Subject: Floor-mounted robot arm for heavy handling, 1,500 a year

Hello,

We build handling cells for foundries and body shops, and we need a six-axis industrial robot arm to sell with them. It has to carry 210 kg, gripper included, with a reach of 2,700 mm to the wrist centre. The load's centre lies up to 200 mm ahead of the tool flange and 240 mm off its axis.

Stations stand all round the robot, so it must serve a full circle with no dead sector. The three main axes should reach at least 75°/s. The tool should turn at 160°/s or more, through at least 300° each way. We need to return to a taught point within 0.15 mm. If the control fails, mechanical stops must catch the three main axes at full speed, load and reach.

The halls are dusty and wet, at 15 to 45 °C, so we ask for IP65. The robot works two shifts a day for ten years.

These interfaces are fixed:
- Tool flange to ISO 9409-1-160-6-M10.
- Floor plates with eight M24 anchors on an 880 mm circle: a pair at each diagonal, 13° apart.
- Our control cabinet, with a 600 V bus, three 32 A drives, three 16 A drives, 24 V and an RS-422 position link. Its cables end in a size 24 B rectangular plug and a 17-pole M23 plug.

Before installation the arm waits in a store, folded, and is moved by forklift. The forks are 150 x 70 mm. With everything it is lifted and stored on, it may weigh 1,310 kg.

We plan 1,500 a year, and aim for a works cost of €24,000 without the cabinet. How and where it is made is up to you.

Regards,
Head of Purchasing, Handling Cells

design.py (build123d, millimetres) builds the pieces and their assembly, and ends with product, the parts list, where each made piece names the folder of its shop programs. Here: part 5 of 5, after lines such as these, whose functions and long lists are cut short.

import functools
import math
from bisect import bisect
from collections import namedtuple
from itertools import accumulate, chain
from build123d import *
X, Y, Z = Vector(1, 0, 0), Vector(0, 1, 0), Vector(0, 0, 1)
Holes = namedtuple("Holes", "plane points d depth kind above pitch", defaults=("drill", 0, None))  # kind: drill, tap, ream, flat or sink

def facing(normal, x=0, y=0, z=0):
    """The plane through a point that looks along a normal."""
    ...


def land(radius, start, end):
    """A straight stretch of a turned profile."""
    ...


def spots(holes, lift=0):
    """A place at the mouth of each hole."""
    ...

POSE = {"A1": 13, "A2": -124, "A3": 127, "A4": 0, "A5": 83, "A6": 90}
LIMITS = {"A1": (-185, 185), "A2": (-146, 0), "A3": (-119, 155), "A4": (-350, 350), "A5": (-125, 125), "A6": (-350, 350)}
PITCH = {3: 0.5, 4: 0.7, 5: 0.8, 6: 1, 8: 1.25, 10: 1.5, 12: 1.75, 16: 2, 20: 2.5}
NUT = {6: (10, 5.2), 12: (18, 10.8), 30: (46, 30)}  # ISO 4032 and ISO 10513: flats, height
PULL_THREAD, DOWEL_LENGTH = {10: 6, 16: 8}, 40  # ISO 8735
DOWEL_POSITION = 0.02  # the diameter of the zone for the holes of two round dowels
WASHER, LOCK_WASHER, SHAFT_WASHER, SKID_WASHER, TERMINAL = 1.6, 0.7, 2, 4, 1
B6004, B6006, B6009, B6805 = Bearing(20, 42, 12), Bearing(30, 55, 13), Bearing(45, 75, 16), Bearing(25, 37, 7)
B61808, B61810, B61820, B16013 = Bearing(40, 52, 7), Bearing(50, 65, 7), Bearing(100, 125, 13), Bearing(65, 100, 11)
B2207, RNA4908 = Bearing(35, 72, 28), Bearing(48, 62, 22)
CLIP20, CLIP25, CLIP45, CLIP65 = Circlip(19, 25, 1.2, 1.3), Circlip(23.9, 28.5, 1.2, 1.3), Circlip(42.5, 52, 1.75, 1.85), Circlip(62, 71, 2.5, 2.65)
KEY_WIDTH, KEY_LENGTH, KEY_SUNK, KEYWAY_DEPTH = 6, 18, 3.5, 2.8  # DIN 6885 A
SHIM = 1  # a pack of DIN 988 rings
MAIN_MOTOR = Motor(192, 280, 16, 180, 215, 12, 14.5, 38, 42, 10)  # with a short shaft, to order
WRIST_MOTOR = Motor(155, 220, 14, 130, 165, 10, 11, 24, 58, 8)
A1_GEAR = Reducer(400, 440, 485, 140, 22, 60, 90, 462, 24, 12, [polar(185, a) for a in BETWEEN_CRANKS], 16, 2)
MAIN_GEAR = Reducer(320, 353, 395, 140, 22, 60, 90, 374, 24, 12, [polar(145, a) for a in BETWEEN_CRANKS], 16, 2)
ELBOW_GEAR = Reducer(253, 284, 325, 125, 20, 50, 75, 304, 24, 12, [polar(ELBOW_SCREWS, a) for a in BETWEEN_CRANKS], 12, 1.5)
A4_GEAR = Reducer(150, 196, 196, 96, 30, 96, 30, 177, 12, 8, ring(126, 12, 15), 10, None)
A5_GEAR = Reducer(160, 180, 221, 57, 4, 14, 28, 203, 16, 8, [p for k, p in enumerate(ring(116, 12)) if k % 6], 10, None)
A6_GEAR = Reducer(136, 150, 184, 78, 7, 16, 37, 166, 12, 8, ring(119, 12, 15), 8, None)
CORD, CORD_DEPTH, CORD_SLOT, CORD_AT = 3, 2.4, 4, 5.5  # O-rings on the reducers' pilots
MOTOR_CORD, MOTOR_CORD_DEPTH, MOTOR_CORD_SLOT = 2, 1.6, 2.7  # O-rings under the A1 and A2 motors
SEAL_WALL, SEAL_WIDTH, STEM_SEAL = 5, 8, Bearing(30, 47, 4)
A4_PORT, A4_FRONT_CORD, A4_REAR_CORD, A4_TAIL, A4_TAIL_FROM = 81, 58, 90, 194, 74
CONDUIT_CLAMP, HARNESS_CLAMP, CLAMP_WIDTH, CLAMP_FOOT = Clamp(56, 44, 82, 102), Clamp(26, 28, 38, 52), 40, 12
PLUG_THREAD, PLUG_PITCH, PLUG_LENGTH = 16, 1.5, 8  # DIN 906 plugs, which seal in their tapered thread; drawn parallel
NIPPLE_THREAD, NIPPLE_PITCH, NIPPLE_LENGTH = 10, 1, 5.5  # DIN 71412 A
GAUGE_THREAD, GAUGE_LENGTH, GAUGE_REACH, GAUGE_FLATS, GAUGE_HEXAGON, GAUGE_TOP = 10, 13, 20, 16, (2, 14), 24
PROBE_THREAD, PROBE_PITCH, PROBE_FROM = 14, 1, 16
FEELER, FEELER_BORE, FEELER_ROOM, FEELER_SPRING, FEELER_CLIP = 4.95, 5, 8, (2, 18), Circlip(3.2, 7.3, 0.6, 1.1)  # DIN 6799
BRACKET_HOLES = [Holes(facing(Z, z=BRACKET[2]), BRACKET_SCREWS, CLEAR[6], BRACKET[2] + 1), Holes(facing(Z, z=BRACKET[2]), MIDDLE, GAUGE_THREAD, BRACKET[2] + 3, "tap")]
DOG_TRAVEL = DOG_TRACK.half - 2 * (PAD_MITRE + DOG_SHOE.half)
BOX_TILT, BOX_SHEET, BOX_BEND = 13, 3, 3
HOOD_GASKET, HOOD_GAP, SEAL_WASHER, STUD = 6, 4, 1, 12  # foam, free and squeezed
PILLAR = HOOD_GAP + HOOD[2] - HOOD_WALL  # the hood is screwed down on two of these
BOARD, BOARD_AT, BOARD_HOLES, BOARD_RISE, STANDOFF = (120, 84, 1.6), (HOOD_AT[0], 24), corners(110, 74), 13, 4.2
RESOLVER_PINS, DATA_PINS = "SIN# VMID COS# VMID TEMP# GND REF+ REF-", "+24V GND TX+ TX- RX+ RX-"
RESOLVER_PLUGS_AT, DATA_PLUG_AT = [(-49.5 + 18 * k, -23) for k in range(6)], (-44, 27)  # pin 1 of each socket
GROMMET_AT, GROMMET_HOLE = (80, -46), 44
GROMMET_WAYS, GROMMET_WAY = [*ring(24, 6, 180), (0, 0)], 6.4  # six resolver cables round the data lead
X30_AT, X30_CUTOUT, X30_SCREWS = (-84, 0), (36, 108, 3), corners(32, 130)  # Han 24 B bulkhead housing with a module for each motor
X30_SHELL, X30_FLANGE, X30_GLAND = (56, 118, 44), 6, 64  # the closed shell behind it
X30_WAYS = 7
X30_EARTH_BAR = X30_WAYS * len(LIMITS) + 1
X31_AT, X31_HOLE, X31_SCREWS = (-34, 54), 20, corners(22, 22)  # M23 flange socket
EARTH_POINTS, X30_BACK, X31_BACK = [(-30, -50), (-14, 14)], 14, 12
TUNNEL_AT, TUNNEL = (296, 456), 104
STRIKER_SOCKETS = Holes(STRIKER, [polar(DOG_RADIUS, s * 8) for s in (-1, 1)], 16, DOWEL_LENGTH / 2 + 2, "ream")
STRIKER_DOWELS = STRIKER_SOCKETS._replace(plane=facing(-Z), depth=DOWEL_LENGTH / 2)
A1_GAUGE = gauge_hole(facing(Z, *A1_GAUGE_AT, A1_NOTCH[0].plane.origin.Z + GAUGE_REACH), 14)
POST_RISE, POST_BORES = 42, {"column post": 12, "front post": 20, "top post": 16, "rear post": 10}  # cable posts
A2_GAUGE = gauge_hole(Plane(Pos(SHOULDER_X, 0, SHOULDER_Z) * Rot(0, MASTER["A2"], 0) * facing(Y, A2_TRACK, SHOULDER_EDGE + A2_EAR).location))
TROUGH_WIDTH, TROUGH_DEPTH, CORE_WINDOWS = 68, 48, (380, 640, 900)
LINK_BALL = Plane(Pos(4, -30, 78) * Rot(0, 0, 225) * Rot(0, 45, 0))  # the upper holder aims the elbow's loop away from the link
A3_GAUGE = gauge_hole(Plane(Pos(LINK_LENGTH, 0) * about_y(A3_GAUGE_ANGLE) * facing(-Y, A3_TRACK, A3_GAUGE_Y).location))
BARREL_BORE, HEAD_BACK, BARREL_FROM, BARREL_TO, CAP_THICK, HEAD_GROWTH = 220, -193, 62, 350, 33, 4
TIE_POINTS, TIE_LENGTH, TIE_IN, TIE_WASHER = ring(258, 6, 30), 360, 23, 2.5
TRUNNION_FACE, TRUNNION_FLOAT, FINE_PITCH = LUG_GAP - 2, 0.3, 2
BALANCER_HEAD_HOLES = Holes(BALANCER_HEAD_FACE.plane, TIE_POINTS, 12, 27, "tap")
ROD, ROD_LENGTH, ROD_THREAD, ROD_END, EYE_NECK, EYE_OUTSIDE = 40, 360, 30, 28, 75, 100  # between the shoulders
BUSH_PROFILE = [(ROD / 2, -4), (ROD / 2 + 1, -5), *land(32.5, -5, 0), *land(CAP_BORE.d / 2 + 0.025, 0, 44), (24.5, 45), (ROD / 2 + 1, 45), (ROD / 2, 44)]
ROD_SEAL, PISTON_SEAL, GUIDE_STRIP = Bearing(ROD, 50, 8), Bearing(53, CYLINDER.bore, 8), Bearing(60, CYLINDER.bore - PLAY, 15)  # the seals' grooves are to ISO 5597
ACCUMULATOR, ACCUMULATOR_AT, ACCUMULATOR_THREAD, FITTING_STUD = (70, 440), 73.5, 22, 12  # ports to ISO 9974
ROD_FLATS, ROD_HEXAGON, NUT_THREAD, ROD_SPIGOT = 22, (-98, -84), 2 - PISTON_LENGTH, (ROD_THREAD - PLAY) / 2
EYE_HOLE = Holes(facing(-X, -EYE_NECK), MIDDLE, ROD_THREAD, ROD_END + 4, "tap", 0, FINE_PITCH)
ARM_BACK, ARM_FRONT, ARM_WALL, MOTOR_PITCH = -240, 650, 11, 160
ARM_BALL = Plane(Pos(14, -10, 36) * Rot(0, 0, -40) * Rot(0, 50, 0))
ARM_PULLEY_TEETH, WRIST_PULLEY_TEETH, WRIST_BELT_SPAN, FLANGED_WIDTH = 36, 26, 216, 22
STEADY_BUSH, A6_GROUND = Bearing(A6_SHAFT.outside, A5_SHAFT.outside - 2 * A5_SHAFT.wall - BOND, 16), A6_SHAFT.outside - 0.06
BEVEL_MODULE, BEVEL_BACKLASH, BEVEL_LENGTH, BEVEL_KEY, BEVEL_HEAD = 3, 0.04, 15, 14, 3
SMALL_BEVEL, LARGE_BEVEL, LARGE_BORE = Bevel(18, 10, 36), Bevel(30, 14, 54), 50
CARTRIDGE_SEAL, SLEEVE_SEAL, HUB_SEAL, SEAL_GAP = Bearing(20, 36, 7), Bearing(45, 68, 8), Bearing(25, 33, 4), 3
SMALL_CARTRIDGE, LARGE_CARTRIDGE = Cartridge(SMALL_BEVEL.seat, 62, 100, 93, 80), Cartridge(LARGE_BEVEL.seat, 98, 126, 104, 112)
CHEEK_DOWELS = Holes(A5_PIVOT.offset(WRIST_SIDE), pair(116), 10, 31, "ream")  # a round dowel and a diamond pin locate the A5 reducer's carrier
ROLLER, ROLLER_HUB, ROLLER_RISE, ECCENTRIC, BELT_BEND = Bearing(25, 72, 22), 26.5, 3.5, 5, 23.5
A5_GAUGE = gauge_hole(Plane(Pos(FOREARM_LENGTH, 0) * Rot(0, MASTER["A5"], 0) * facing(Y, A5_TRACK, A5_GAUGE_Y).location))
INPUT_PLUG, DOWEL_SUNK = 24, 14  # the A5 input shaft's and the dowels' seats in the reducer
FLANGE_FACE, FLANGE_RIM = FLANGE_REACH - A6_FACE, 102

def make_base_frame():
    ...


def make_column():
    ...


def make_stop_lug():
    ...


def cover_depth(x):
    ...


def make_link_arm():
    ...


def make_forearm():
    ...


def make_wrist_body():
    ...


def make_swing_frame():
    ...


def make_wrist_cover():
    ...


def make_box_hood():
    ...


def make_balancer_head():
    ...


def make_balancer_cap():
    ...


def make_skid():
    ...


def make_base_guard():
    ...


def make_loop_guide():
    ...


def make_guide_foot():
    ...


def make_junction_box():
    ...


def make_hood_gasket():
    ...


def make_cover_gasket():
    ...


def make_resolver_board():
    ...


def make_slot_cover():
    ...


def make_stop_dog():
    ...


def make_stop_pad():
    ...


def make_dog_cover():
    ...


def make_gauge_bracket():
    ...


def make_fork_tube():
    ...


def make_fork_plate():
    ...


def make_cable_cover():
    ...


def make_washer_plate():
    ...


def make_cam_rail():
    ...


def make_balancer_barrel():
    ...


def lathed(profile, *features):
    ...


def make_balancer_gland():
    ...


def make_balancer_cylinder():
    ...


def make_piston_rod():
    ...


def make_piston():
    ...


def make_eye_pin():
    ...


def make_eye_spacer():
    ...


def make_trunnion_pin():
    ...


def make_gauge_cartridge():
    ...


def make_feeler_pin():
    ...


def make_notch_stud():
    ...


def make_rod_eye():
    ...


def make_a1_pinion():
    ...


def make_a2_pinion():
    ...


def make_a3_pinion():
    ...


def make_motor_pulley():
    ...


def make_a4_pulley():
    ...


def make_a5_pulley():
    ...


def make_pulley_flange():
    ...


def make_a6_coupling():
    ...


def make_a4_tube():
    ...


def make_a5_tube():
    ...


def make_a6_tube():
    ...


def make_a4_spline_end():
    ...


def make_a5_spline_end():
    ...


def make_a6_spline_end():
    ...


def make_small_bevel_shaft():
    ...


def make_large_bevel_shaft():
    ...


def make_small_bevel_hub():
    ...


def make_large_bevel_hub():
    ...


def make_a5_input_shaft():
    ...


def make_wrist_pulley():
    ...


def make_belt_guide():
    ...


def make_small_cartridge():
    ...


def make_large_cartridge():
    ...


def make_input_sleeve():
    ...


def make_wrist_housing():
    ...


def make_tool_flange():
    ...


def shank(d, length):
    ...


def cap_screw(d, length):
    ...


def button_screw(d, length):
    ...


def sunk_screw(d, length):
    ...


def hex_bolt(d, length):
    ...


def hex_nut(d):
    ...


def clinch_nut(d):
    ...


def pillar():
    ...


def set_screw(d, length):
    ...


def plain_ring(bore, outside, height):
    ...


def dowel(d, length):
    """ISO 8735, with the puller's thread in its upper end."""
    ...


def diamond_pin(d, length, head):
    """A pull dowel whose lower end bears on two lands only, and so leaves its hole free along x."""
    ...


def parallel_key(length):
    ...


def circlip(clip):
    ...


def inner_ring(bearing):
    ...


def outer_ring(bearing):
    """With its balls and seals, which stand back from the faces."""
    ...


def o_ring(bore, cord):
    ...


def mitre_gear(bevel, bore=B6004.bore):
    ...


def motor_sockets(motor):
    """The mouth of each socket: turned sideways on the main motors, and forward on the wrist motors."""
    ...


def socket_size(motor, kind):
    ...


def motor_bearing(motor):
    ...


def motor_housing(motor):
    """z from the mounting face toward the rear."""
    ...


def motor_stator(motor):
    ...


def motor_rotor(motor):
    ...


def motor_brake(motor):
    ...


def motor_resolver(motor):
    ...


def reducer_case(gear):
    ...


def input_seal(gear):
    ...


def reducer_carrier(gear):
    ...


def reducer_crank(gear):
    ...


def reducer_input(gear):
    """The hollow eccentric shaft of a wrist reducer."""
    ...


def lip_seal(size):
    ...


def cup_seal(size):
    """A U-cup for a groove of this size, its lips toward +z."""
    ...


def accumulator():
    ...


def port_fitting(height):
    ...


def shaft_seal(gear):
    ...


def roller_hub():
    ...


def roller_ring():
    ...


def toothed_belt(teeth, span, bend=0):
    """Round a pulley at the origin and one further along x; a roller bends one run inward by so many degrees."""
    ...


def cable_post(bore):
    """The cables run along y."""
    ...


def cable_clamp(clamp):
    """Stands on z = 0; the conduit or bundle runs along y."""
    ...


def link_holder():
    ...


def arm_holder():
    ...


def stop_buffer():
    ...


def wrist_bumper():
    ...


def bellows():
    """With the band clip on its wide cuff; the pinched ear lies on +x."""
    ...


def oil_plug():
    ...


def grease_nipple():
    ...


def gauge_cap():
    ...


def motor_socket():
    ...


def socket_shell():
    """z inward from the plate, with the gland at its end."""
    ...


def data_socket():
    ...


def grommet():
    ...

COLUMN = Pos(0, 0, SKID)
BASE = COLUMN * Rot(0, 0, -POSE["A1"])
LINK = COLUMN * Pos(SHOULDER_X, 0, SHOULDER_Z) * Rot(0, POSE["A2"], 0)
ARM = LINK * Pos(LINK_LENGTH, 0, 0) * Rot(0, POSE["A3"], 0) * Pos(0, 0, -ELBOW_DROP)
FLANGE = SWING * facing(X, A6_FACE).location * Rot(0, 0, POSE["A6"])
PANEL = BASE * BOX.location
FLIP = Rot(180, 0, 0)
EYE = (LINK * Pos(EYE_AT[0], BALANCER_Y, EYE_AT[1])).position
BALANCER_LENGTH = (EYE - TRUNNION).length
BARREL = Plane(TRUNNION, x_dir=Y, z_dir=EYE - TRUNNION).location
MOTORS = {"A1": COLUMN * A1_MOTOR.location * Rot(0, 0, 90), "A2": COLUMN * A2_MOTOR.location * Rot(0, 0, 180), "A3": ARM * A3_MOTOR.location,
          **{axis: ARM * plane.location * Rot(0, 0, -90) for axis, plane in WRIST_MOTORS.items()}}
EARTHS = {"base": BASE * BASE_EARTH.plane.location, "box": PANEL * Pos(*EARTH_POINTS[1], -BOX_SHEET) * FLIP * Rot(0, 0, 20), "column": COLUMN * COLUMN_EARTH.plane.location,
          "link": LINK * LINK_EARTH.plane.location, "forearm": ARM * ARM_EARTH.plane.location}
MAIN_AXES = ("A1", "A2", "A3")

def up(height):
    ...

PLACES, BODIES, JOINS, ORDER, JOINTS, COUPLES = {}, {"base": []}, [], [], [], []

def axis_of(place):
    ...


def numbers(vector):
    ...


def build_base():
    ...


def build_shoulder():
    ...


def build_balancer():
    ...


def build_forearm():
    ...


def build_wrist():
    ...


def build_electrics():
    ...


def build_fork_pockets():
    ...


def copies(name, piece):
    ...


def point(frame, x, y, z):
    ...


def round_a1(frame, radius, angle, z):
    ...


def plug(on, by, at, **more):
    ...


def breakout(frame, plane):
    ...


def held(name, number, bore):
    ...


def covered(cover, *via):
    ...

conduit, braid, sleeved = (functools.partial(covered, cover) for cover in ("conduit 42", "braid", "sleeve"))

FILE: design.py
def cable_set():
    # Each motor has a module of seven ways in X30: U, V and W on its three 40 A contacts, the brake on two of its 10 A contacts. All protective conductors go to the earth bar, from way 43 on.
    # The motors are fed by thin-walled single cores in a tinned copper braid. A drive may bend these on 30 mm and the resolver cables on 40; the A1 loop rolls on 80, and flexes as on 40.
    ends = {"X30": plug("Motor socket-1", "heavy-duty 53", PANEL * Pos(*X30_AT, -BOX_SHEET - X30_GLAND) * FLIP, drawn="Socket shell-1", amps=40, fitted_in_place=True)}
    for k, (on, at) in enumerate(EARTHS.items(), 1):
        ends[f"{on} earth"] = {"on": f"Earth screw-{k}", "by": "ring M6", "at": numbers(at.position), "out": numbers(Plane(at).x_dir), "row": numbers(axis_of(at))}
    cables, wires = [], [["PE", f"X30.{way}", f"{name} earth.1", "6 mm2 green-yellow PTFE 600 V"] for way, name in enumerate(EARTHS, X30_EARTH_BAR + len(LIMITS))]
    for k, axis in enumerate(LIMITS):
        # Amps at full standstill torque; the drives' I2t limits hold the r.m.s. current to that
        kind, motor, size, amps = ("Main", MAIN_MOTOR, 6, 23) if axis in MAIN_AXES else ("Wrist", WRIST_MOTOR, 1.5, 8)
        housing, mouths, keyed = f"{kind} motor housing-{k % 3 + 1}", motor_sockets(motor), "marked, and cut to reach its own socket"
        ends[f"XM{k + 1}"] = plug(housing, f"M{socket_size(motor, 'power')} 6", MOTORS[axis] * mouths["power"].location, keyed=keyed)
        ends[f"XP{k + 1}"] = plug(housing, "M23 12", MOTORS[axis] * mouths["resolver"].location, keyed=keyed)
        ends[f"J{k + 1}"] = {"board": "Resolver board-1", "ref": f"J{k + 1}", "keyed": keyed}
        power = [("U", 1, size, "black", amps), ("V", 2, size, "brown", amps), ("W", 6, size, "grey", amps), ("BRAKE+", 4, 1, "red", 1), ("BRAKE-", 5, 1, "blue", 1)]
        wires += [[f"{axis} {net}", f"X30.{X30_WAYS * k + way}", f"XM{k + 1}.{pin}", f"{mm2} mm2 {colour} PTFE 600 V", load] for way, (net, pin, mm2, colour, load) in enumerate(power, 1)]
        wires.append(["PE", f"X30.{X30_EARTH_BAR + k}", f"XM{k + 1}.3", f"{size} mm2 green-yellow PTFE 600 V"])
        signals = zip(RESOLVER_PINS.replace("#", str(k + 1)).split(), (1, 2, 11, 12, 8, 9, 10, 7), "yellow green pink grey red blue white brown".split())
        cables.append({"kind": "8x0.14 screened twisted-pair robot cable", "from": f"J{k + 1}", "to": f"XP{k + 1}",
                       "cores": [[net, str(pin), str(far), colour, 0.05] for pin, (net, far, colour) in enumerate(signals, 1)]})
    clamps = [("Harness clamp", HARNESS_CLAMP, "trough", "under plate"), ("Conduit clamp", CONDUIT_CLAMP, "on plate", "column wall", "link foot")]
    holds = {**{name: held(piece, k, facing(Y, z=clamp.rise)) for piece, clamp, *names in clamps for k, name in enumerate(names, 1)},
             **{name: held(f"Cable post {bore}", 1, facing(Y, z=POST_RISE)) for name, bore in POST_BORES.items()},
             "link head": held("Link conduit holder", 1, LINK_BALL), "elbow": held("Arm conduit holder", 1, ARM_BALL),
             **{f"grommet {k}": held("Grommet", 1, facing(Z, *way, -BOX_SHEET / 2)) for k, way in zip((1, 3, 4, 6, 5, 2), GROMMET_WAYS)},
             "gate": breakout(BASE, facing((1, -4, 0), -294, -56, 68))}
    a1_loop = [round_a1(BASE, 358, a, z) for a, z in ((270, 50), (315, 50), (5, 150), (320, 265), (275, 265))]
    elbow_loop = [(1135, -560, -105), (1135, -665, -200), (1080, -675, -325), (1035, -565, -390), (1055, -430, -360)]
    runs = [*[[f"J{k}", 225, point(PANEL, (BOARD_AT[0] + x + GROMMET_AT[0]) / 2, -22, 106), f"grommet {k}", 205, "gate"] for k, (x, _) in enumerate(RESOLVER_PLUGS_AT, 1)],
            braid("X30", 202, "gate"), braid("gate", 163, "trough"),
            sleeved("trough", 1820, *a1_loop, "under plate"),
            sleeved("under plate", 625, *[round_a1(COLUMN, 352, a, z) for a, z in ((200, 274), (172, 310), (145, 355))], "on plate"),
            conduit("on plate", 360, point(COLUMN, -20, 352, 380), "column wall"),
            braid("on plate", 505, point(COLUMN, -60, 320, 440), point(COLUMN, -75, 270, 580), "XM1"), ["on plate", 560, point(COLUMN, -60, 320, 450), point(COLUMN, -75, 270, 615), "XP1"],
            braid("on plate", 320, point(COLUMN, -60, 322, 410), "column post"), braid("column post", 490, "XM2"), ["column post", 480, "XP2"],
            conduit("column wall", 1275, point(COLUMN, 262, 262, 432), point(COLUMN, TUNNEL_AT[0], 160, TUNNEL_AT[1]), point(COLUMN, TUNNEL_AT[0], -150, TUNNEL_AT[1]), point(COLUMN, 230, -270, 445),
                    point(COLUMN, 225, -375, 480), point(COLUMN, 285, -408, 594), point(COLUMN, 335, -400, 704), point(COLUMN, 350, -368, 810), "link foot"),
            braid("link foot", 970, *[point(LINK, x, TROUGH_DEPTH / 2 - cover_depth(x), z) for x, z in ((260, -12), (450, -12), (640, 0), (830, 12), (970, 12))], "link head"),
            covered("conduit 36", "link head", 930, *[point(LINK, *p) for p in elbow_loop], "elbow"),
            braid("elbow", 470, point(ARM, 282, -150, 166), point(ARM, 240, -20, 184), "front post"),
            braid("front post", 490, point(ARM, 250, 290, 110), "XM3"), ["front post", 490, point(ARM, 220, 320, 90), "XP3"],
            braid("front post", 425, point(ARM, 110, 185, 205), point(ARM, 0, 165, 232), point(ARM, -90, 142, 208), "top post"),
            braid("top post", 180, "XM5"), ["top post", 185, "XP5"], braid("top post", 260, "XM6"), ["top post", 225, "XP6"],
            braid("top post", 190, "rear post"), braid("rear post", 225, "XM4"), ["rear post", 185, "XP4"],
            ["gate", 210, "box earth"], ["gate", 130, "base earth"], ["on plate", 180, "column earth"], ["link foot", 130, "link earth"], ["front post", 200, point(ARM, 120, 165, 110), "forearm earth"]]
    return {"name": "Cable set", "after": "Resolver board-1", "ends": ends, "holds": holds, "runs": runs, "cables": cables, "wires": wires}


def data_lead():
    ends = {"J7": {"board": "Resolver board-1", "ref": "J7"},
            "X31": plug("Junction box-1", "M23 17", PANEL * Pos(*X31_AT, -X31_BACK) * FLIP, drawn="Data socket-1", fitted_in_place=True)}
    cores = [[net, str(pin), str(pin), colour, 0.5 if pin < 3 else 0.05] for pin, (net, colour) in enumerate(zip(DATA_PINS.split(), "red blue yellow green white brown".split()), 1)]
    return {"name": "Data lead", "after": "Resolver board-1", "ends": ends, "holds": {"grommet": held("Grommet", 1, facing(Z, *GROMMET_WAYS[-1], -BOX_SHEET / 2))},
            "runs": [["J7", 185, "grommet", 205, "X31"]],
            "cables": [{"kind": "6x0.25 screened twisted-pair cable", "from": "J7", "to": "X31", "cores": cores}]}


# ================================================================ the product

ORANGE, BLACK, GREY = "#f07c1c paint", "black paint", "#34363a paint"
GEAR_STEEL = "case-hardening steel 16MnCr5"


def made(name, material, finish, **more):
    return {name: {"folder": name.lower().replace(" ", "_"), "material": material, "finish": finish, **more}}


def bought(name, material="steel", finish="steel", **more):
    return {"bought": name, "material": material, "finish": finish, **more}


def thread(male, d, start, end, pitch=None):
    return {"male": male, "d": d, "pitch": pitch or PITCH[d], "from": numbers(start), "to": numbers(end)}


def stud(d, length, pitch=None):
    return thread(True, d, Vector(), Z * -length, pitch)


def tappings(*groups):
    return [thread(False, holes.d, spot.position, (spot * up(-holes.depth)).position, holes.pitch) for holes in groups for spot in spots(holes)]


def close_holes(holes):
    """The bands of two dowel holes, which are measured from each other and from the face between them."""
    first, second = (spot.position for spot in spots(holes))
    return {"general": "ISO 2768-mK", "datums": [numbers((first + second) / 2)],
            "features": [{"at": numbers(spot.position), "size": "H7", "position": DOWEL_POSITION} for spot in spots(holes, -holes.depth / 2)]}


def motor_pieces(kind, name, **grams):
    looks = {"housing": BLACK, "stator": "copper", "resolver": "brass"}
    return {f"{kind} motor {part}": bought(name, finish=looks.get(part, "steel"), grams=weight) for part, weight in grams.items()}


def reducer_pieces(kind, gear, name, **grams):
    pieces = {f"{kind} reducer {part}": bought(name, finish=ORANGE if part == "case" else "steel", grams=weight) for part, weight in grams.items()}
    if gear != A4_GEAR:
        pieces[f"{kind} reducer carrier"]["threads"] = tappings(Holes(Plane.XY, gear.carrier_points, gear.carrier_screw, -2 * gear.carrier_screw))
    if gear == A5_GEAR:
        pieces[f"{kind} reducer input"]["threads"] = [thread(False, 6, Z * INPUT_PLUG, Z * (INPUT_PLUG + 18))]
    return {**pieces, **{f"{kind} reducer {seal}": bought(name, "rubber FKM", "black rubber") for seal in (["seal"] if gear.module else ["seal", "input seal"])}}


def mitre_piece(size, hand, bevel, bore=B6004.bore):
    return {f"{size} {hand} mitre gear": bought(f"hardened and ground Zerol spiral mitre gear, module {BEVEL_MODULE}, {bevel.teeth} teeth, {hand} hand, bore {bore} with keyway")}


def standard_pieces():
    """Screws, bearings, shims, circlips and O-rings, whose names hold their sizes."""
    kinds = {"Screw": ("ISO4762", "blackened steel"), "Painted screw": ("ISO4762", ORANGE), "Button screw": ("ISO7380", "blackened steel"), "Set screw": ("ISO4026", "blackened steel"),
             "Countersunk screw": ("ISO10642", "blackened steel")}
    pieces = {}
    for name in PLACES:
        kind, _, size = name.rpartition(" ")
        if kind in kinds:
            pieces[name] = bought(f"{kinds[kind][0]} {size}", finish=kinds[kind][1])
        elif kind == "O-ring":
            pieces[name] = bought(f"ORING {int(size) - 5}x{CORD}", "rubber NBR", "black rubber")
        elif kind == "Circlip":
            pieces[name] = bought(f"circlip DIN 471 {size}", "spring steel", "blackened steel", flexible=int(size) > 25)
        elif kind.startswith("Bearing"):
            number = kind.split()[1]
            pieces[name] = bought("sealed spherical roller bearing BS2-2207-2RS" if number == "2207" else f"sealed ball bearing {number}-2RS C3")
        elif kind == "Shim":
            pieces[name] = bought(f"shim rings DIN 988 for a {size} mm shaft, pack of {SHIM} mm", "spring steel")
    return pieces


def drive(axis, motor, rated, peak, speed, **more):
    kind, number = motor
    return {"joint": axis, "by": [f"{kind} motor stator-{number}", f"{kind} motor rotor-{number}"], "rated": rated, "peak": peak, "speed": speed, "brake": True, **more}


def go(seconds, **angles):
    return {"move": {axis: angle - POSE[axis] for axis, angle in angles.items()}, "seconds": seconds}


if __name__ == "__main__":
    build_base()
    build_shoulder()
    build_forearm()
    build_wrist()
    build_balancer()
    build_electrics()
    build_fork_pockets()

    assembly = Compound(children=[
        *copies("Base frame", make_base_frame()),  # Base frame
        *copies("Skid", make_skid()),  # Skid
        *copies("Base guard", make_base_guard()),  # Base guard
        *copies("Loop guide", make_loop_guide()),  # Loop guide
        *copies("Guide foot", make_guide_foot()),  # Guide foot
        *copies("Junction box", make_junction_box()),  # Junction box
        *copies("Box hood", make_box_hood()),  # Box hood
        *copies("Hood gasket", make_hood_gasket()),  # Hood gasket
        *copies("Resolver board", make_resolver_board()),  # Resolver board
        *copies("Column", make_column()),  # Column
        *copies("Slot cover", make_slot_cover()),  # Slot cover
        *copies("Stop dog", make_stop_dog()),  # Stop dog
        *copies("Stop pad", make_stop_pad()),  # Stop pad
        *copies("Stop lug", make_stop_lug()),  # Stop lug
        *copies("Dog cover", make_dog_cover()),  # Dog cover
        *copies("Fork plate", make_fork_plate()),  # Fork plate
        *copies("Fork tube", make_fork_tube()),  # Fork tube
        *copies("A1 pinion", make_a1_pinion()),  # A1 pinion
        *copies("A2 pinion", make_a2_pinion()),  # A2 pinion
        *copies("A3 pinion", make_a3_pinion()),  # A3 pinion
        *copies("Link arm", make_link_arm()),  # Link arm
        *copies("Washer plate", make_washer_plate()),  # Washer plate
        *copies("Cable cover", make_cable_cover()),  # Cable cover
        *copies("Cam rail", make_cam_rail()),  # Cam rail
        *copies("Balancer head", make_balancer_head()),  # Balancer head
        *copies("Balancer barrel", make_balancer_barrel()),  # Balancer barrel
        *copies("Balancer cap", make_balancer_cap()),  # Balancer cap
        *copies("Piston rod", make_piston_rod()),  # Piston rod
        *copies("Piston", make_piston()),  # Piston
        *copies("Rod eye", make_rod_eye()),  # Rod eye
        *copies("Balancer gland", make_balancer_gland()),  # Balancer gland
        *copies("Balancer cylinder", make_balancer_cylinder()),  # Balancer cylinder
        *copies("Trunnion pin", make_trunnion_pin()),  # Trunnion pin
        *copies("Eye pin", make_eye_pin()),  # Eye pin
        *copies("Eye spacer", make_eye_spacer()),  # Eye spacer
        *copies("Forearm", make_forearm()),  # Forearm
        *copies("Motor pulley", make_motor_pulley()),  # Motor pulley
        *copies("A4 pulley", make_a4_pulley()),  # A4 pulley
        *copies("A5 pulley", make_a5_pulley()),  # A5 pulley
        *copies("Pulley flange", make_pulley_flange()),  # Pulley flange
        *copies("A6 coupling", make_a6_coupling()),  # A6 coupling
        *copies("A4 tube", make_a4_tube()),  # A4 tube
        *copies("A5 tube", make_a5_tube()),  # A5 tube
        *copies("A6 tube", make_a6_tube()),  # A6 tube
        *copies("A4 spline end", make_a4_spline_end()),  # A4 spline end
        *copies("A5 spline end", make_a5_spline_end()),  # A5 spline end
        *copies("A6 spline end", make_a6_spline_end()),  # A6 spline end
        *copies("Wrist housing", make_wrist_housing()),  # Wrist housing
        *copies("Wrist body", make_wrist_body()),  # Wrist body
        *copies("Wrist cover", make_wrist_cover()),  # Wrist cover
        *copies("Cover gasket", make_cover_gasket()),  # Cover gasket
        *copies("Input sleeve", make_input_sleeve()),  # Input sleeve
        *copies("Large cartridge", make_large_cartridge()),  # Large cartridge
        *copies("Small cartridge", make_small_cartridge()),  # Small cartridge
        *copies("Large bevel hub", make_large_bevel_hub()),  # Large bevel hub
        *copies("Small bevel hub", make_small_bevel_hub()),  # Small bevel hub
        *copies("Large bevel shaft", make_large_bevel_shaft()),  # Large bevel shaft
        *copies("Small bevel shaft", make_small_bevel_shaft()),  # Small bevel shaft
        *copies("A5 input shaft", make_a5_input_shaft()),  # A5 input shaft
        *copies("Wrist pulley", make_wrist_pulley()),  # Wrist pulley
        *copies("Belt guide", make_belt_guide()),  # Belt guide
        *copies("Swing frame", make_swing_frame()),  # Swing frame
        *copies("Tool flange", make_tool_flange()),  # Tool flange
        *copies("Gauge cartridge", make_gauge_cartridge()),  # Gauge cartridge
        *copies("Feeler pin", make_feeler_pin()),  # Feeler pin

        *copies("Notch stud", make_notch_stud()),  # Notch stud
        *copies("Gauge bracket", make_gauge_bracket()),  # Gauge bracket
        *copies("Main motor housing", motor_housing(MAIN_MOTOR)),  # Main motor housing
        *copies("Main motor stator", motor_stator(MAIN_MOTOR)),  # Main motor stator
        *copies("Main motor rotor", motor_rotor(MAIN_MOTOR)),  # Main motor rotor
        *copies("Main motor brake", motor_brake(MAIN_MOTOR)),  # Main motor brake
        *copies("Main motor resolver", motor_resolver(MAIN_MOTOR)),  # Main motor resolver
        *copies("Main motor bearing", plain_ring(*motor_bearing(MAIN_MOTOR))),  # Main motor bearing
        *copies("Wrist motor housing", motor_housing(WRIST_MOTOR)),  # Wrist motor housing
        *copies("Wrist motor stator", motor_stator(WRIST_MOTOR)),  # Wrist motor stator
        *copies("Wrist motor rotor", motor_rotor(WRIST_MOTOR)),  # Wrist motor rotor
        *copies("Wrist motor brake", motor_brake(WRIST_MOTOR)),  # Wrist motor brake
        *copies("Wrist motor resolver", motor_resolver(WRIST_MOTOR)),  # Wrist motor resolver
        *copies("Wrist motor bearing", plain_ring(*motor_bearing(WRIST_MOTOR))),  # Wrist motor bearing
        *copies("A1 reducer case", reducer_case(A1_GEAR)),  # A1 reducer case
        *copies("A1 reducer carrier", reducer_carrier(A1_GEAR)),  # A1 reducer carrier
        *copies("A1 reducer crank", reducer_crank(A1_GEAR)),  # A1 reducer crank
        *copies("A1 reducer seal", shaft_seal(A1_GEAR)),  # A1 reducer seal
        *copies("Main reducer case", reducer_case(MAIN_GEAR)),  # Main reducer case
        *copies("Main reducer carrier", reducer_carrier(MAIN_GEAR)),  # Main reducer carrier
        *copies("Main reducer crank", reducer_crank(MAIN_GEAR)),  # Main reducer crank
        *copies("Main reducer seal", shaft_seal(MAIN_GEAR)),  # Main reducer seal
        *copies("Elbow reducer case", reducer_case(ELBOW_GEAR)),  # Elbow reducer case
        *copies("Elbow reducer carrier", reducer_carrier(ELBOW_GEAR)),  # Elbow reducer carrier
        *copies("Elbow reducer crank", reducer_crank(ELBOW_GEAR)),  # Elbow reducer crank
        *copies("Elbow reducer seal", shaft_seal(ELBOW_GEAR)),  # Elbow reducer seal
        *copies("A4 reducer case", reducer_case(A4_GEAR)),  # A4 reducer case
        *copies("A4 reducer carrier", reducer_carrier(A4_GEAR)),  # A4 reducer carrier
        *copies("A4 reducer input", reducer_input(A4_GEAR)),  # A4 reducer input
        *copies("A4 reducer seal", shaft_seal(A4_GEAR)),  # A4 reducer seal
        *copies("A4 reducer input seal", lip_seal(input_seal(A4_GEAR))),  # A4 reducer input seal
        *copies("A5 reducer case", reducer_case(A5_GEAR)),  # A5 reducer case
        *copies("A5 reducer carrier", reducer_carrier(A5_GEAR)),  # A5 reducer carrier
        *copies("A5 reducer input", reducer_input(A5_GEAR)),  # A5 reducer input
        *copies("A5 reducer seal", shaft_seal(A5_GEAR)),  # A5 reducer seal
        *copies("A5 reducer input seal", lip_seal(input_seal(A5_GEAR))),  # A5 reducer input seal
        *copies("A6 reducer case", reducer_case(A6_GEAR)),  # A6 reducer case
        *copies("A6 reducer carrier", reducer_carrier(A6_GEAR)),  # A6 reducer carrier
        *copies("A6 reducer input", reducer_input(A6_GEAR)),  # A6 reducer input
        *copies("A6 reducer seal", shaft_seal(A6_GEAR)),  # A6 reducer seal
        *copies("A6 reducer input seal", lip_seal(input_seal(A6_GEAR))),  # A6 reducer input seal
        *copies("O-ring 440", o_ring(A1_GEAR.pilot - 2 * CORD_DEPTH, CORD)),  # O-ring 440
        *copies("O-ring 400", o_ring(A1_GEAR.carrier - 2 * CORD_DEPTH, CORD)),  # O-ring 400
        *copies("O-ring 353", o_ring(MAIN_GEAR.pilot - 2 * CORD_DEPTH, CORD)),  # O-ring 353
        *copies("O-ring 320", o_ring(MAIN_GEAR.carrier - 2 * CORD_DEPTH, CORD)),  # O-ring 320
        *copies("O-ring 284", o_ring(ELBOW_GEAR.pilot - 2 * CORD_DEPTH, CORD)),  # O-ring 284
        *copies("O-ring 253", o_ring(ELBOW_GEAR.carrier - 2 * CORD_DEPTH, CORD)),  # O-ring 253
        *copies("O-ring 196", o_ring(A4_GEAR.pilot - 2 * CORD_DEPTH, CORD)),  # O-ring 196
        *copies("O-ring 194", o_ring(A4_TAIL - 2 * CORD_DEPTH, CORD)),  # O-ring 194
        *copies("O-ring 180", o_ring(A5_GEAR.pilot - 2 * CORD_DEPTH, CORD)),  # O-ring 180
        *copies("O-ring 150", o_ring(A6_GEAR.pilot - 2 * CORD_DEPTH, CORD)),  # O-ring 150
        *copies("O-ring 98", o_ring(LARGE_CARTRIDGE.body - 2 * CORD_DEPTH, CORD)),  # O-ring 98
        *copies("O-ring 62", o_ring(SMALL_CARTRIDGE.body - 2 * CORD_DEPTH, CORD)),  # O-ring 62
        *copies("O-ring 30", o_ring(ROD_THREAD - 2 * CORD_DEPTH, CORD)),  # O-ring 30
        *copies("Motor O-ring", o_ring(MAIN_MOTOR.pilot, MOTOR_CORD)),  # Motor O-ring
        *copies("Stem seal", lip_seal(STEM_SEAL)),  # Stem seal
        *copies("Cartridge seal", lip_seal(CARTRIDGE_SEAL)),  # Cartridge seal
        *copies("Sleeve seal", lip_seal(SLEEVE_SEAL)),  # Sleeve seal
        *copies("Hub seal", lip_seal(HUB_SEAL)),  # Hub seal
        *copies("Small left mitre gear", mitre_gear(SMALL_BEVEL)),  # Small left mitre gear
        *copies("Small right mitre gear", mitre_gear(SMALL_BEVEL)),  # Small right mitre gear
        *copies("Large left mitre gear", mitre_gear(LARGE_BEVEL)),  # Large left mitre gear
        *copies("Large right mitre gear", mitre_gear(LARGE_BEVEL, LARGE_BORE)),  # Large right mitre gear
        *copies("Shim 20", plain_ring(B6004.bore + 0.1, 28, SHIM)),  # Shim 20
        *copies("Shim 45", plain_ring(B6009.bore + 0.1, 55, SHIM)),  # Shim 45
        *copies("Steady bush", plain_ring(*STEADY_BUSH)),  # Steady bush
        *copies("Bearing 6004 inner ring", inner_ring(B6004)),  # Bearing 6004 inner ring
        *copies("Bearing 6004 outer ring", outer_ring(B6004)),  # Bearing 6004 outer ring
        *copies("Bearing 6006 inner ring", inner_ring(B6006)),  # Bearing 6006 inner ring
        *copies("Bearing 6006 outer ring", outer_ring(B6006)),  # Bearing 6006 outer ring
        *copies("Bearing 6009 inner ring", inner_ring(B6009)),  # Bearing 6009 inner ring
        *copies("Bearing 6009 outer ring", outer_ring(B6009)),  # Bearing 6009 outer ring
        *copies("Bearing 6805 inner ring", inner_ring(B6805)),  # Bearing 6805 inner ring
        *copies("Bearing 6805 outer ring", outer_ring(B6805)),  # Bearing 6805 outer ring
        *copies("Bearing 16013 inner ring", inner_ring(B16013)),  # Bearing 16013 inner ring
        *copies("Bearing 16013 outer ring", outer_ring(B16013)),  # Bearing 16013 outer ring
        *copies("Bearing 61808 inner ring", inner_ring(B61808)),  # Bearing 61808 inner ring
        *copies("Bearing 61808 outer ring", outer_ring(B61808)),  # Bearing 61808 outer ring
        *copies("Bearing 61810 inner ring", inner_ring(B61810)),  # Bearing 61810 inner ring
        *copies("Bearing 61810 outer ring", outer_ring(B61810)),  # Bearing 61810 outer ring
        *copies("Bearing 61820 inner ring", inner_ring(B61820)),  # Bearing 61820 inner ring
        *copies("Bearing 61820 outer ring", outer_ring(B61820)),  # Bearing 61820 outer ring
        *copies("Trunnion bearing", plain_ring(*RNA4908)),  # Trunnion bearing
        *copies("Bearing 2207 inner ring", inner_ring(B2207)),  # Bearing 2207 inner ring
        *copies("Bearing 2207 outer ring", outer_ring(B2207)),  # Bearing 2207 outer ring
        *copies("Grease nipple", grease_nipple()),  # Grease nipple
        *copies("Circlip 20", circlip(CLIP20)),  # Circlip 20
        *copies("Circlip 25", circlip(CLIP25)),  # Circlip 25
        *copies("Circlip 45", circlip(CLIP45)),  # Circlip 45
        *copies("Circlip 65", circlip(CLIP65)),  # Circlip 65
        *copies("Key", parallel_key(KEY_LENGTH)),  # Key
        *copies("Gear key", parallel_key(BEVEL_KEY)),  # Gear key
        *copies("Dowel", dowel(CHEEK_DOWELS.d, DOWEL_LENGTH)),  # Dowel
        *copies("Diamond pin", diamond_pin(CHEEK_DOWELS.d, DOWEL_LENGTH, DOWEL_SUNK + 1)),  # Diamond pin
        *copies("Lug dowel", dowel(STRIKER_DOWELS.d, DOWEL_LENGTH)),  # Lug dowel
        *copies("Forearm belt", toothed_belt(ARM_PULLEY_TEETH, MOTOR_PITCH)),  # Forearm belt
        *copies("Wrist belt", toothed_belt(WRIST_PULLEY_TEETH, WRIST_BELT_SPAN, BELT_BEND)),  # Wrist belt
        *copies("Tension roller hub", roller_hub()),  # Tension roller hub
        *copies("Tension roller ring", roller_ring()),  # Tension roller ring
        *copies("Rod bush", lathed(BUSH_PROFILE)),  # Rod bush
        *copies("Rod seal", cup_seal(ROD_SEAL)),  # Rod seal
        *copies("Piston seal", cup_seal(PISTON_SEAL)),  # Piston seal
        *copies("Guide strip", plain_ring(*GUIDE_STRIP)),  # Guide strip
        *copies("Piston nut", hex_nut(ROD_THREAD)),  # Piston nut
        *copies("Accumulator", accumulator()),  # Accumulator
        *copies("Filling coupling", port_fitting(CAP_THICK)),  # Filling coupling
        *copies("Burst disc", port_fitting(18)),  # Burst disc
        *copies("Bellows", bellows()),  # Bellows
        *copies("Shoulder buffer", stop_buffer()),  # Shoulder buffer
        *copies("Elbow buffer", stop_buffer()),  # Elbow buffer
        *copies("Wrist bumper", wrist_bumper()),  # Wrist bumper
        *copies("Feeler spring", plain_ring(5.6, 6.8, FEELER_SPRING[1] - FEELER_SPRING[0])),  # Feeler spring
        *copies("Feeler clip", circlip(FEELER_CLIP)),  # Feeler clip
        *copies("Gauge cap", gauge_cap()),  # Gauge cap
        *copies("Harness clamp", cable_clamp(HARNESS_CLAMP)),  # Harness clamp
        *copies("Conduit clamp", cable_clamp(CONDUIT_CLAMP)),  # Conduit clamp
        *copies("Link conduit holder", link_holder()),  # Link conduit holder
        *copies("Arm conduit holder", arm_holder()),  # Arm conduit holder
        *copies("Cable post 10", cable_post(POST_BORES["rear post"])),  # Cable post 10
        *copies("Cable post 12", cable_post(POST_BORES["column post"])),  # Cable post 12
        *copies("Cable post 16", cable_post(POST_BORES["top post"])),  # Cable post 16
        *copies("Cable post 20", cable_post(POST_BORES["front post"])),  # Cable post 20
        *copies("Motor socket", motor_socket()),  # Motor socket
        *copies("Socket shell", socket_shell()),  # Socket shell
        *copies("Data socket", data_socket()),  # Data socket
        *copies("Grommet", grommet()),  # Grommet
        *copies("Standoff", plain_ring(3, STANDOFF, BOARD_RISE + BOX_SHEET)),  # Standoff
        *copies("Clinch stud", lathed([(0, 0), *land(3, 0, STUD - 0.6), (2.4, STUD), (0, STUD)])),  # Clinch stud
        *copies("Clinch nut M6", clinch_nut(6)),  # Clinch nut M6
        *copies("Nut M6", hex_nut(6)),  # Nut M6
        *copies("Pillar", pillar()),  # Pillar
        *copies("Sealing washer", plain_ring(6.7, 11, SEAL_WASHER)),  # Sealing washer
        *copies("Oil plug", oil_plug()),  # Oil plug
        *copies("Belt port plug", oil_plug()),  # Belt port plug
        *copies("Earth screw", button_screw(6, 12)),  # Earth screw
        *copies("Coach screw", hex_bolt(12, 120)),  # Coach screw
        *copies("Lock washer M6", plain_ring(6.4, 11, LOCK_WASHER)),  # Lock washer M6
        *copies("Skid washer", plain_ring(13.5, 44, SKID_WASHER)),  # Skid washer
        *copies("Washer M6", plain_ring(6.4, 18, WASHER)),  # Washer M6
        *copies("Shaft washer", plain_ring(6.6, 22, SHAFT_WASHER)),  # Shaft washer
        *copies("Washer M12", plain_ring(13, 24, TIE_WASHER)),  # Washer M12
        *copies("Nut M12", hex_nut(12)),  # Nut M12
        *copies("Tie rod", lathed([*shank(12, TIE_LENGTH), (0, 0)])),  # Tie rod
        *copies("Bolt M20x45", hex_bolt(20, 45)),  # Bolt M20x45
        *copies("Screw M3x6", cap_screw(3, 6)),  # Screw M3x6
        *copies("Screw M4x12", cap_screw(4, 12)),  # Screw M4x12
        *copies("Screw M6x12", cap_screw(6, 12)),  # Screw M6x12
        *copies("Screw M6x16", cap_screw(6, 16)),  # Screw M6x16
        *copies("Screw M6x20", cap_screw(6, 20)),  # Screw M6x20
        *copies("Screw M6x30", cap_screw(6, 30)),  # Screw M6x30
        *copies("Screw M6x90", cap_screw(6, 90)),  # Screw M6x90
        *copies("Screw M8x16", cap_screw(8, 16)),  # Screw M8x16
        *copies("Screw M8x20", cap_screw(8, 20)),  # Screw M8x20
        *copies("Screw M8x25", cap_screw(8, 25)),  # Screw M8x25
        *copies("Screw M8x30", cap_screw(8, 30)),  # Screw M8x30
        *copies("Screw M8x35", cap_screw(8, 35)),  # Screw M8x35
        *copies("Screw M8x65", cap_screw(8, 65)),  # Screw M8x65
        *copies("Screw M8x80", cap_screw(8, 80)),  # Screw M8x80
        *copies("Screw M10x30", cap_screw(10, 30)),  # Screw M10x30
        *copies("Screw M10x120", cap_screw(10, 120)),  # Screw M10x120
        *copies("Screw M12x35", cap_screw(12, 35)),  # Screw M12x35
        *copies("Screw M12x45", cap_screw(12, 45)),  # Screw M12x45
        *copies("Screw M12x55", cap_screw(12, 55)),  # Screw M12x55
        *copies("Screw M16x55", cap_screw(16, 55)),  # Screw M16x55
        *copies("Screw M16x60", cap_screw(16, 60)),  # Screw M16x60
        *copies("Screw M16x90", cap_screw(16, 90)),  # Screw M16x90
        *copies("Painted screw M5x35", cap_screw(5, 35)),  # Painted screw M5x35
        *copies("Painted screw M8x35", cap_screw(8, 35)),  # Painted screw M8x35
        *copies("Painted screw M10x45", cap_screw(10, 45)),  # Painted screw M10x45
        *copies("Painted screw M12x50", cap_screw(12, 50)),  # Painted screw M12x50
        *copies("Painted screw M12x110", cap_screw(12, 110)),  # Painted screw M12x110
        *copies("Button screw M5x10", button_screw(5, 10)),  # Button screw M5x10
        *copies("Button screw M6x10", button_screw(6, 10)),  # Button screw M6x10
        *copies("Button screw M6x14", button_screw(6, 14)),  # Button screw M6x14
        *copies("Countersunk screw M6x20", sunk_screw(6, 20)),  # Countersunk screw M6x20
        *copies("Set screw M6x6", set_screw(6, 6)),  # Set screw M6x6
        *copies("Set screw M6x10", set_screw(6, 10)),  # Set screw M6x10
        *copies("Set screw M8x12", set_screw(8, 12)),  # Set screw M8x12
        *copies("Set screw M10x25", set_screw(10, 25)),  # Set screw M10x25
    ])

    product = {
        "name": "Six-axis industrial robot, 210 kg",
        "yearly": 1500,
        "pieces": {
            **made("Base frame", "ductile iron", ORANGE),
            **made("Skid", "pine", "pine"),
            **made("Base guard", "steel DC01", BLACK),
            **made("Loop guide", "steel DC01", BLACK),
            **made("Guide foot", "steel DC01", BLACK),
            **made("Junction box", "steel DC01", BLACK),
            **made("Box hood", "aluminium A356", BLACK),
            **made("Hood gasket", "foam", "black rubber"),
            **made("Resolver board", "FR4", "green plastic"),
            **made("Column", "ductile iron", ORANGE, threads=tappings(A1_GAUGE[1], A2_GAUGE[1])),
            **made("Slot cover", "mild steel S235", ORANGE),
            **made("Stop dog", "steel C45", "blackened steel"),
            **made("Stop pad", "TPU", "#e8a24a plastic"),
            **made("Stop lug", "ductile iron", BLACK),
            **made("Dog cover", "structural steel S355", "blackened steel"),
            **made("Fork plate", "mild steel S235", GREY),
            **made("Fork tube", "mild steel S235", GREY),
            **made("A1 pinion", GEAR_STEEL, "steel"),
            **made("A2 pinion", GEAR_STEEL, "steel"),
            **made("A3 pinion", GEAR_STEEL, "steel"),
            **made("Link arm", "aluminium A356", ORANGE, threads=tappings(A3_GAUGE[1])),
            **made("Washer plate", "structural steel S355", ORANGE),
            **made("Cable cover", "steel DC01", BLACK),
            **made("Cam rail", "mild steel S235", GREY),
            **made("Balancer head", "aluminium A356", BLACK, threads=tappings(BALANCER_HEAD_HOLES)),
            **made("Balancer barrel", "aluminium 6063-T6", BLACK),
            **made("Balancer cap", "aluminium A356", BLACK),
            **made("Piston rod", "alloy steel 42CrMo4", "chrome", threads=[thread(True, ROD_THREAD, Z * start, Z * end, FINE_PITCH) for start, end in ((NUT_THREAD, ROD_HEXAGON[1]), (ROD_LENGTH + 4, ROD_LENGTH + ROD_END))]),
            **made("Piston", "steel C45", "blackened steel"),
            **made("Rod eye", "structural steel S355", "blackened steel", threads=tappings(EYE_HOLE)),
            **made("Balancer gland", "structural steel S355", "blackened steel"),
            **made("Balancer cylinder", "structural steel S355", "blackened steel"),
            **made("Trunnion pin", GEAR_STEEL, "blackened steel"),
            **made("Eye pin", GEAR_STEEL, ORANGE),
            **made("Eye spacer", "steel C45", "blackened steel"),
            **made("Forearm", "aluminium A356", ORANGE),
            **made("Motor pulley", "aluminium 7075-T6", "aluminium"),
            **made("A4 pulley", "structural steel S355", "blackened steel"),
            **made("A5 pulley", "structural steel S355", "blackened steel"),
            **made("Pulley flange", "steel DC01", "blackened steel"),
            **made("A6 coupling", "steel C45", "blackened steel"),
            **made("A4 tube", "structural steel S355", "steel"),
            **made("A5 tube", "structural steel S355", "steel"),
            **made("A6 tube", "structural steel S355", "steel"),
            **made("A4 spline end", "alloy steel 42CrMo4", "steel"),
            **made("A5 spline end", "alloy steel 42CrMo4", "steel"),
            **made("A6 spline end", "alloy steel 42CrMo4", "steel"),
            **made("Wrist housing", "steel C45", ORANGE),
            **made("Wrist body", "ductile iron", ORANGE, threads=tappings(A5_GAUGE[1])),
            **made("Wrist cover", "aluminium A356", ORANGE),
            **made("Cover gasket", "rubber NBR", "black rubber"),
            **made("Input sleeve", "aluminium 6061-T6", "aluminium"),
            **made("Large cartridge", "aluminium 6061-T6", "aluminium"),
            **made("Small cartridge", "steel C45", "steel"),
            **made("Large bevel hub", GEAR_STEEL, "steel"),
            **made("Small bevel hub", GEAR_STEEL, "steel"),
            **made("Large bevel shaft", GEAR_STEEL, "steel"),
            **made("Small bevel shaft", GEAR_STEEL, "steel"),
            **made("A5 input shaft", GEAR_STEEL, "steel"),
            **made("Wrist pulley", "aluminium 7075-T6", "aluminium"),
            **made("Belt guide", "steel DC01", "zinc steel"),
            **made("Swing frame", "aluminium A356", ORANGE),
            **made("Tool flange", "steel C45", "blackened steel"),
            **made("Gauge cartridge", "free-cutting steel 11SMnPb30", "blackened steel",
                   threads=[thread(True, GAUGE_THREAD, Z * -3, Z * -GAUGE_LENGTH), thread(True, PROBE_THREAD, Z * PROBE_FROM, Z * GAUGE_TOP, PROBE_PITCH)]),
            **made("Feeler pin", GEAR_STEEL, "blackened steel"),
            **made("Notch stud", GEAR_STEEL, "blackened steel"),
            **made("Gauge bracket", "mild steel S235", ORANGE, threads=tappings(BRACKET_HOLES[1])),
            **motor_pieces("Main", "AC servomotor 5.4 kW 36 Nm 3000 rpm 600 V with 24 V holding brake and resolver", housing=7500, stator=11000, rotor=6500, brake=2600, resolver=200, bearing=250),
            **motor_pieces("Wrist", "AC servomotor 2.7 kW 12 Nm 3000 rpm 600 V with 24 V holding brake and resolver", housing=4000, stator=5200, rotor=3000, brake=1300, resolver=200, bearing=150),
            **reducer_pieces("A1", A1_GEAR, "two-stage cycloidal reducer 7000 Nm 209:1 with main bearings for 29 kNm", case=52000, carrier=82000, crank=3000),
            **reducer_pieces("Main", MAIN_GEAR, "two-stage cycloidal reducer 7000 Nm 209:1 with main bearings", case=37000, carrier=56000, crank=3000),
            **reducer_pieces("Elbow", ELBOW_GEAR, "two-stage cycloidal reducer 4900 Nm 209:1 with main bearings", case=23000, carrier=28500, crank=1800),
            **reducer_pieces("A4", A4_GEAR, "hollow-shaft cycloidal reducer 1250 Nm 159:1 with output bearing", case=5800, carrier=10000, input=1100),
            **reducer_pieces("A5", A5_GEAR, "cycloidal reducer 1225 Nm 141:1 with output bearing", case=5400, carrier=7600, input=400),
            **reducer_pieces("A6", A6_GEAR, "cycloidal reducer 780 Nm 89:1 with output bearing", case=3500, carrier=8000, input=500),
            "Motor O-ring": bought("ORING 180x2", "rubber NBR", "black rubber"),
            **{name: bought(f"rotary shaft seal {size.bore} x {size.outside} x {size.width}", "rubber FKM", "black rubber")
               for name, size in (("Stem seal", STEM_SEAL), ("Cartridge seal", CARTRIDGE_SEAL), ("Sleeve seal", SLEEVE_SEAL), ("Hub seal", HUB_SEAL))},
            **mitre_piece("Small", "left", SMALL_BEVEL),
            **mitre_piece("Small", "right", SMALL_BEVEL),
            **mitre_piece("Large", "left", LARGE_BEVEL),
            **mitre_piece("Large", "right", LARGE_BEVEL, LARGE_BORE),
            "Steady bush": bought("oil-impregnated sintered bush ISO 2795 16 x 20 x 16", "phosphor bronze", "bronze"),
            "Trunnion bearing": bought("sealed machined-ring needle roller bearing RNA 4908-2RS, 48 x 62 x 22", grams=150),
            "Grease nipple": bought("grease nipple DIN 71412 A M10x1", finish="zinc steel", threads=[stud(NIPPLE_THREAD, NIPPLE_LENGTH, NIPPLE_PITCH)]),
            "Key": bought("parallel key DIN 6885 A 6x6x18"),
            "Gear key": bought("parallel key DIN 6885 A 6x6x14"),
            "Dowel": bought("hardened pull dowel ISO 8735 10 x 40, tapped M6"),
            "Diamond pin": bought("hardened diamond locating pin 10 x 40, shank m6, head 15 long, tapped M6"),
            "Lug dowel": bought("hardened pull dowel ISO 8735 16 x 40, tapped M8"),
            "Forearm belt": bought("high-power toothed belt HTD 608-8M-20", "rubber CR", "black rubber", grams=70),
            "Wrist belt": bought("high-power toothed belt HTD 656-8M-20", "rubber CR", "black rubber", grams=75),
            "Tension roller hub": bought("eccentric belt tension roller 72 x 22", grams=85),
            "Tension roller ring": bought("eccentric belt tension roller 72 x 22", grams=260),
            "Rod bush": bought("self-lubricating flanged bush 40 x 50 x 50, bronze with graphite plugs", "phosphor bronze", "bronze"),
            "Rod seal": bought("polyurethane U-cup rod seal 40 x 50 x 7.3, 400 bar", "TPU", "blue plastic"),
            "Piston seal": bought("polyurethane U-cup piston seal 63 x 53 x 7.3, 400 bar", "TPU", "blue plastic"),
            "Guide strip": bought("bronze-filled PTFE guide tape 15 x 1.5", "PTFE", "brown plastic", flexible=True),
            "Piston nut": bought("all-metal lock nut ISO 10513 M30x2, class 10", finish="zinc steel", threads=[thread(False, ROD_THREAD, Vector(), Z * NUT[ROD_THREAD][1], FINE_PITCH)]),
            "Accumulator": bought("piston accumulator 0.95 l, 330 bar, M22x1.5, nitrogen at 150 bar", finish=BLACK, grams=4550, threads=[stud(ACCUMULATOR_THREAD, FITTING_STUD, PLUG_PITCH)]),
            "Filling coupling": bought("hydraulic test coupling M16x1.5 with check valve, seal and cap, 630 bar", finish="blackened steel", threads=[stud(PLUG_THREAD, FITTING_STUD, PLUG_PITCH)]),
            "Burst disc": bought("screw-in burst disc M16x1.5 with seal, 330 bar", finish="blackened steel", threads=[stud(PLUG_THREAD, FITTING_STUD, PLUG_PITCH)]),
            "Bellows": bought("rod bellows 40 x 98 with band clips", "rubber NBR", "black rubber"),
            "Shoulder buffer": bought("polyurethane stop buffer 54 x 44 x 25", "TPU", "#e8a24a plastic"),
            "Elbow buffer": bought("polyurethane stop buffer 54 x 44 x 25, black", "TPU", "black plastic"),
            "Wrist bumper": bought("stud bumper 20 x 9.5 M6", "TPU", "black plastic", threads=[stud(6, 10)]),
            "Feeler spring": bought("compression spring 0.6 x 6.8 x 22, 8 active coils", "spring steel", grams=0.3),
            "Feeler clip": bought("retaining washer DIN 6799 3.2", "spring steel", "blackened steel"),
            "Gauge cap": bought("screw cap M14x1", "PA6-GF30", "black plastic", threads=[thread(False, PROBE_THREAD, Z * PROBE_FROM, Z * GAUGE_TOP, PROBE_PITCH)]),
            "Harness clamp": bought(f"cable clamp {HARNESS_CLAMP.bore} mm with hinged cap", "PA6-GF30", "black plastic"),
            "Conduit clamp": bought("conduit clamp NW 42 with hinged cap", "PA6-GF30", "black plastic"),
            "Link conduit holder": bought("ball-head conduit clamp NW 36 with hinged cap, on a foot", "PA6-GF30", "black plastic"),
            "Arm conduit holder": bought("ball-head conduit clamp NW 36 with hinged cap, flanged", "PA6-GF30", "black plastic"),
            **{f"Cable post {bore}": bought(f"stand-off cable clamp {bore} mm M8, hinged", "PA6-GF30", "black plastic", threads=[stud(8, 11)]) for bore in POST_BORES.values()},
            "Motor socket": bought("heavy-duty bulkhead socket size 24 B, IP65, six modules of 3 x 40 A 830 V and 4 x 10 A, with an earth bar", "aluminium A380", "grey paint", grams=480),
            "Socket shell": bought("closed rear shell size 24 B, IP65, with gasket and multi-cable EMC gland", "aluminium A380", "grey paint", grams=380,
                                   threads=tappings(Holes(Plane.XY, X30_SCREWS, 4, -X30_FLANGE))),
            "Data socket": bought("M23 flange socket 17-pole, IP67, potted at the back", "zinc", "nickel", grams=60),
            "Grommet": bought("split conductive EMC grommet, IP65, seven ways, for a 44 mm hole in 3 mm sheet", "rubber NBR", "black rubber"),
            "Standoff": bought(f"STANDOFF M3x{BOARD_RISE + BOX_SHEET}"),
            "Clinch stud": bought(f"STUD M6x{STUD}"),
            "Clinch nut M6": bought("CLINCH M6"),
            "Nut M6": bought("ISO4032 M6", finish="zinc steel"),
            "Pillar": bought(f"hexagon spacer M6 x {PILLAR}, tapped at both ends", finish="zinc steel", threads=[thread(False, 6, Vector(), Z * STUD), thread(False, 6, Z * PILLAR, Z * (PILLAR - STUD))]),
            "Sealing washer": bought("bonded washer 6.7 x 11 x 1", finish="zinc steel"),
            "Oil plug": bought("magnetic taper plug DIN 906 M16x1.5", finish=ORANGE, threads=[stud(PLUG_THREAD, PLUG_LENGTH, PLUG_PITCH)]),
            "Belt port plug": bought("taper plug DIN 906 M16x1.5", finish=ORANGE, threads=[stud(PLUG_THREAD, PLUG_LENGTH, PLUG_PITCH)]),
            "Earth screw": bought("ISO7380 M6x12", finish="zinc steel"),
            "Coach screw": bought("coach screw DIN 571 12x120", threads=[stud(12, 120, -5)]),
            "Lock washer M6": bought("serrated lock washer DIN 6798 A 6.4", "spring steel", "zinc steel"),
            "Skid washer": bought("washer DIN 440 13.5 x 44 x 4"),
            "Washer M6": bought("washer ISO 7093 M6"),
            "Shaft washer": bought("washer ISO 7094 M6"),
            "Washer M12": bought("ISO7089 M12", finish=BLACK),
            "Nut M12": bought("ISO4032 M12", finish=BLACK),
            "Tie rod": bought(f"ROD M12x{TIE_LENGTH}", finish=BLACK),
            "Bolt M20x45": bought("ISO4017 M20x45", finish="zinc steel"),
            **standard_pieces(),
            "Button screw M5x10": bought("ISO7380 M5x10", finish="zinc steel"),
        },
        # The stop lug's two dowels share the shear, so both are round; their blind holes are reamed to close positions in column and lug
        "tolerances": {"Column": close_holes(STRIKER_SOCKETS), "Stop lug": close_holes(STRIKER_DOWELS)},
        "bodies": BODIES,
        "joins": JOINS,
        "joints": sorted(JOINTS, key=lambda joint: joint["name"] not in LIMITS),
        "couples": COUPLES,
        "followers": [{"joint": "stop dog", "between": [f"Stop dog-{k}", "Stop lug-1"], "pushed": True} for k in (1, 2)],
        "stops": [{"joint": "stop dog", "at": s * DOG_TRAVEL, "between": [f"Stop dog-{k}", "Base frame-1"]} for k, s in ((1, -1), (2, 1))],
        "loops": [{"between": ["rod", "link"], "at": numbers(EYE), "axis": [0, 1, 0]}],
        "springs": [{"copy": "Bellows-1", "from": ["barrel", numbers((BARREL * up(BARREL_TO + CAP_THICK)).position)], "to": ["rod", numbers((BARREL * up(BALANCER_LENGTH - EYE_NECK)).position)]}],
        # Rated torque is the lesser of the reducer's rating and the motor's standstill torque through the gearing at 80% efficiency.
        "drives": [drive("A1", ("Main", 1), 6000, 15000, 86), drive("A2", ("Main", 2), 5900, 15000, 84), drive("A3", ("Main", 3), 4900, 12000, 84), drive("A4", ("Wrist", 1), 1250, 3100, 100),
                   drive("A5", ("Wrist", 2), 1225, 3000, 110, **{"with": "A4"}), drive("A6", ("Wrist", 3), 780, 1950, 184, **{"with": "A4"})],
        "tools": [{"on": "Tool flange-1", "at": numbers((FLANGE * up(FLANGE_FACE)).position), "payload_kg": 210}],
        # Supply, from the control cabinet (3 x 400 V, left out):
        #   600 V DC bus, through six drives: three of 32 A (64 A peak) for A1 to A3 and three of 16 A (32 A peak) for A4 to A6; by X30 and three cores to each of XM1 to XM6
        #   24 V, 6 A, for the six brakes, which hold without current, switched by the drives' brake outputs; two cores to each motor
        #   24 V, 0.5 A, for the resolver board; by X31 and the data lead, with the RS-422 link
        #   protective earth, from the earth bar in X30: a wire each to junction box, base frame, column, link arm and forearm, and to each motor
        # The screens are earthed all round: the motor cores' braid in the gland of X30 and in each motor's plug, the resolver cables' in the grommet.
        # The board excites and reads each motor's resolver and winding sensor: J1 to J6, by a screened cable to each of XP1 to XP6.
        # The stop buttons, on the pendant and the cabinet, open the drives' contactors in two channels and drop the brakes.
        "harnesses": [cable_set(), data_lead()],
        "order": ORDER,
        "show": [go(1.6, A1=-35, A2=-45, A3=85, A5=50, A6=180), go(1.2, A2=-90, A3=80, A4=90, A5=-30), go(1.6, A1=110, A2=-55, A3=75, A4=180, A5=-70, A6=-180),
                 go(1.8, **POSE)],
        "stands": False,
        "mounted": ["Base frame-1"],
        # IP65 holds for the gears, the motors, the board under its hood and the sockets, which are closed at the back; the harness has no joint in the trough.
        "spec": {"grams": 1310000, "ip": 65, "loads": [{"in": "Balancer cylinder-1", "bar": 280}], "mates": [["Tool flange-1", "PCD 160"]]},
    }
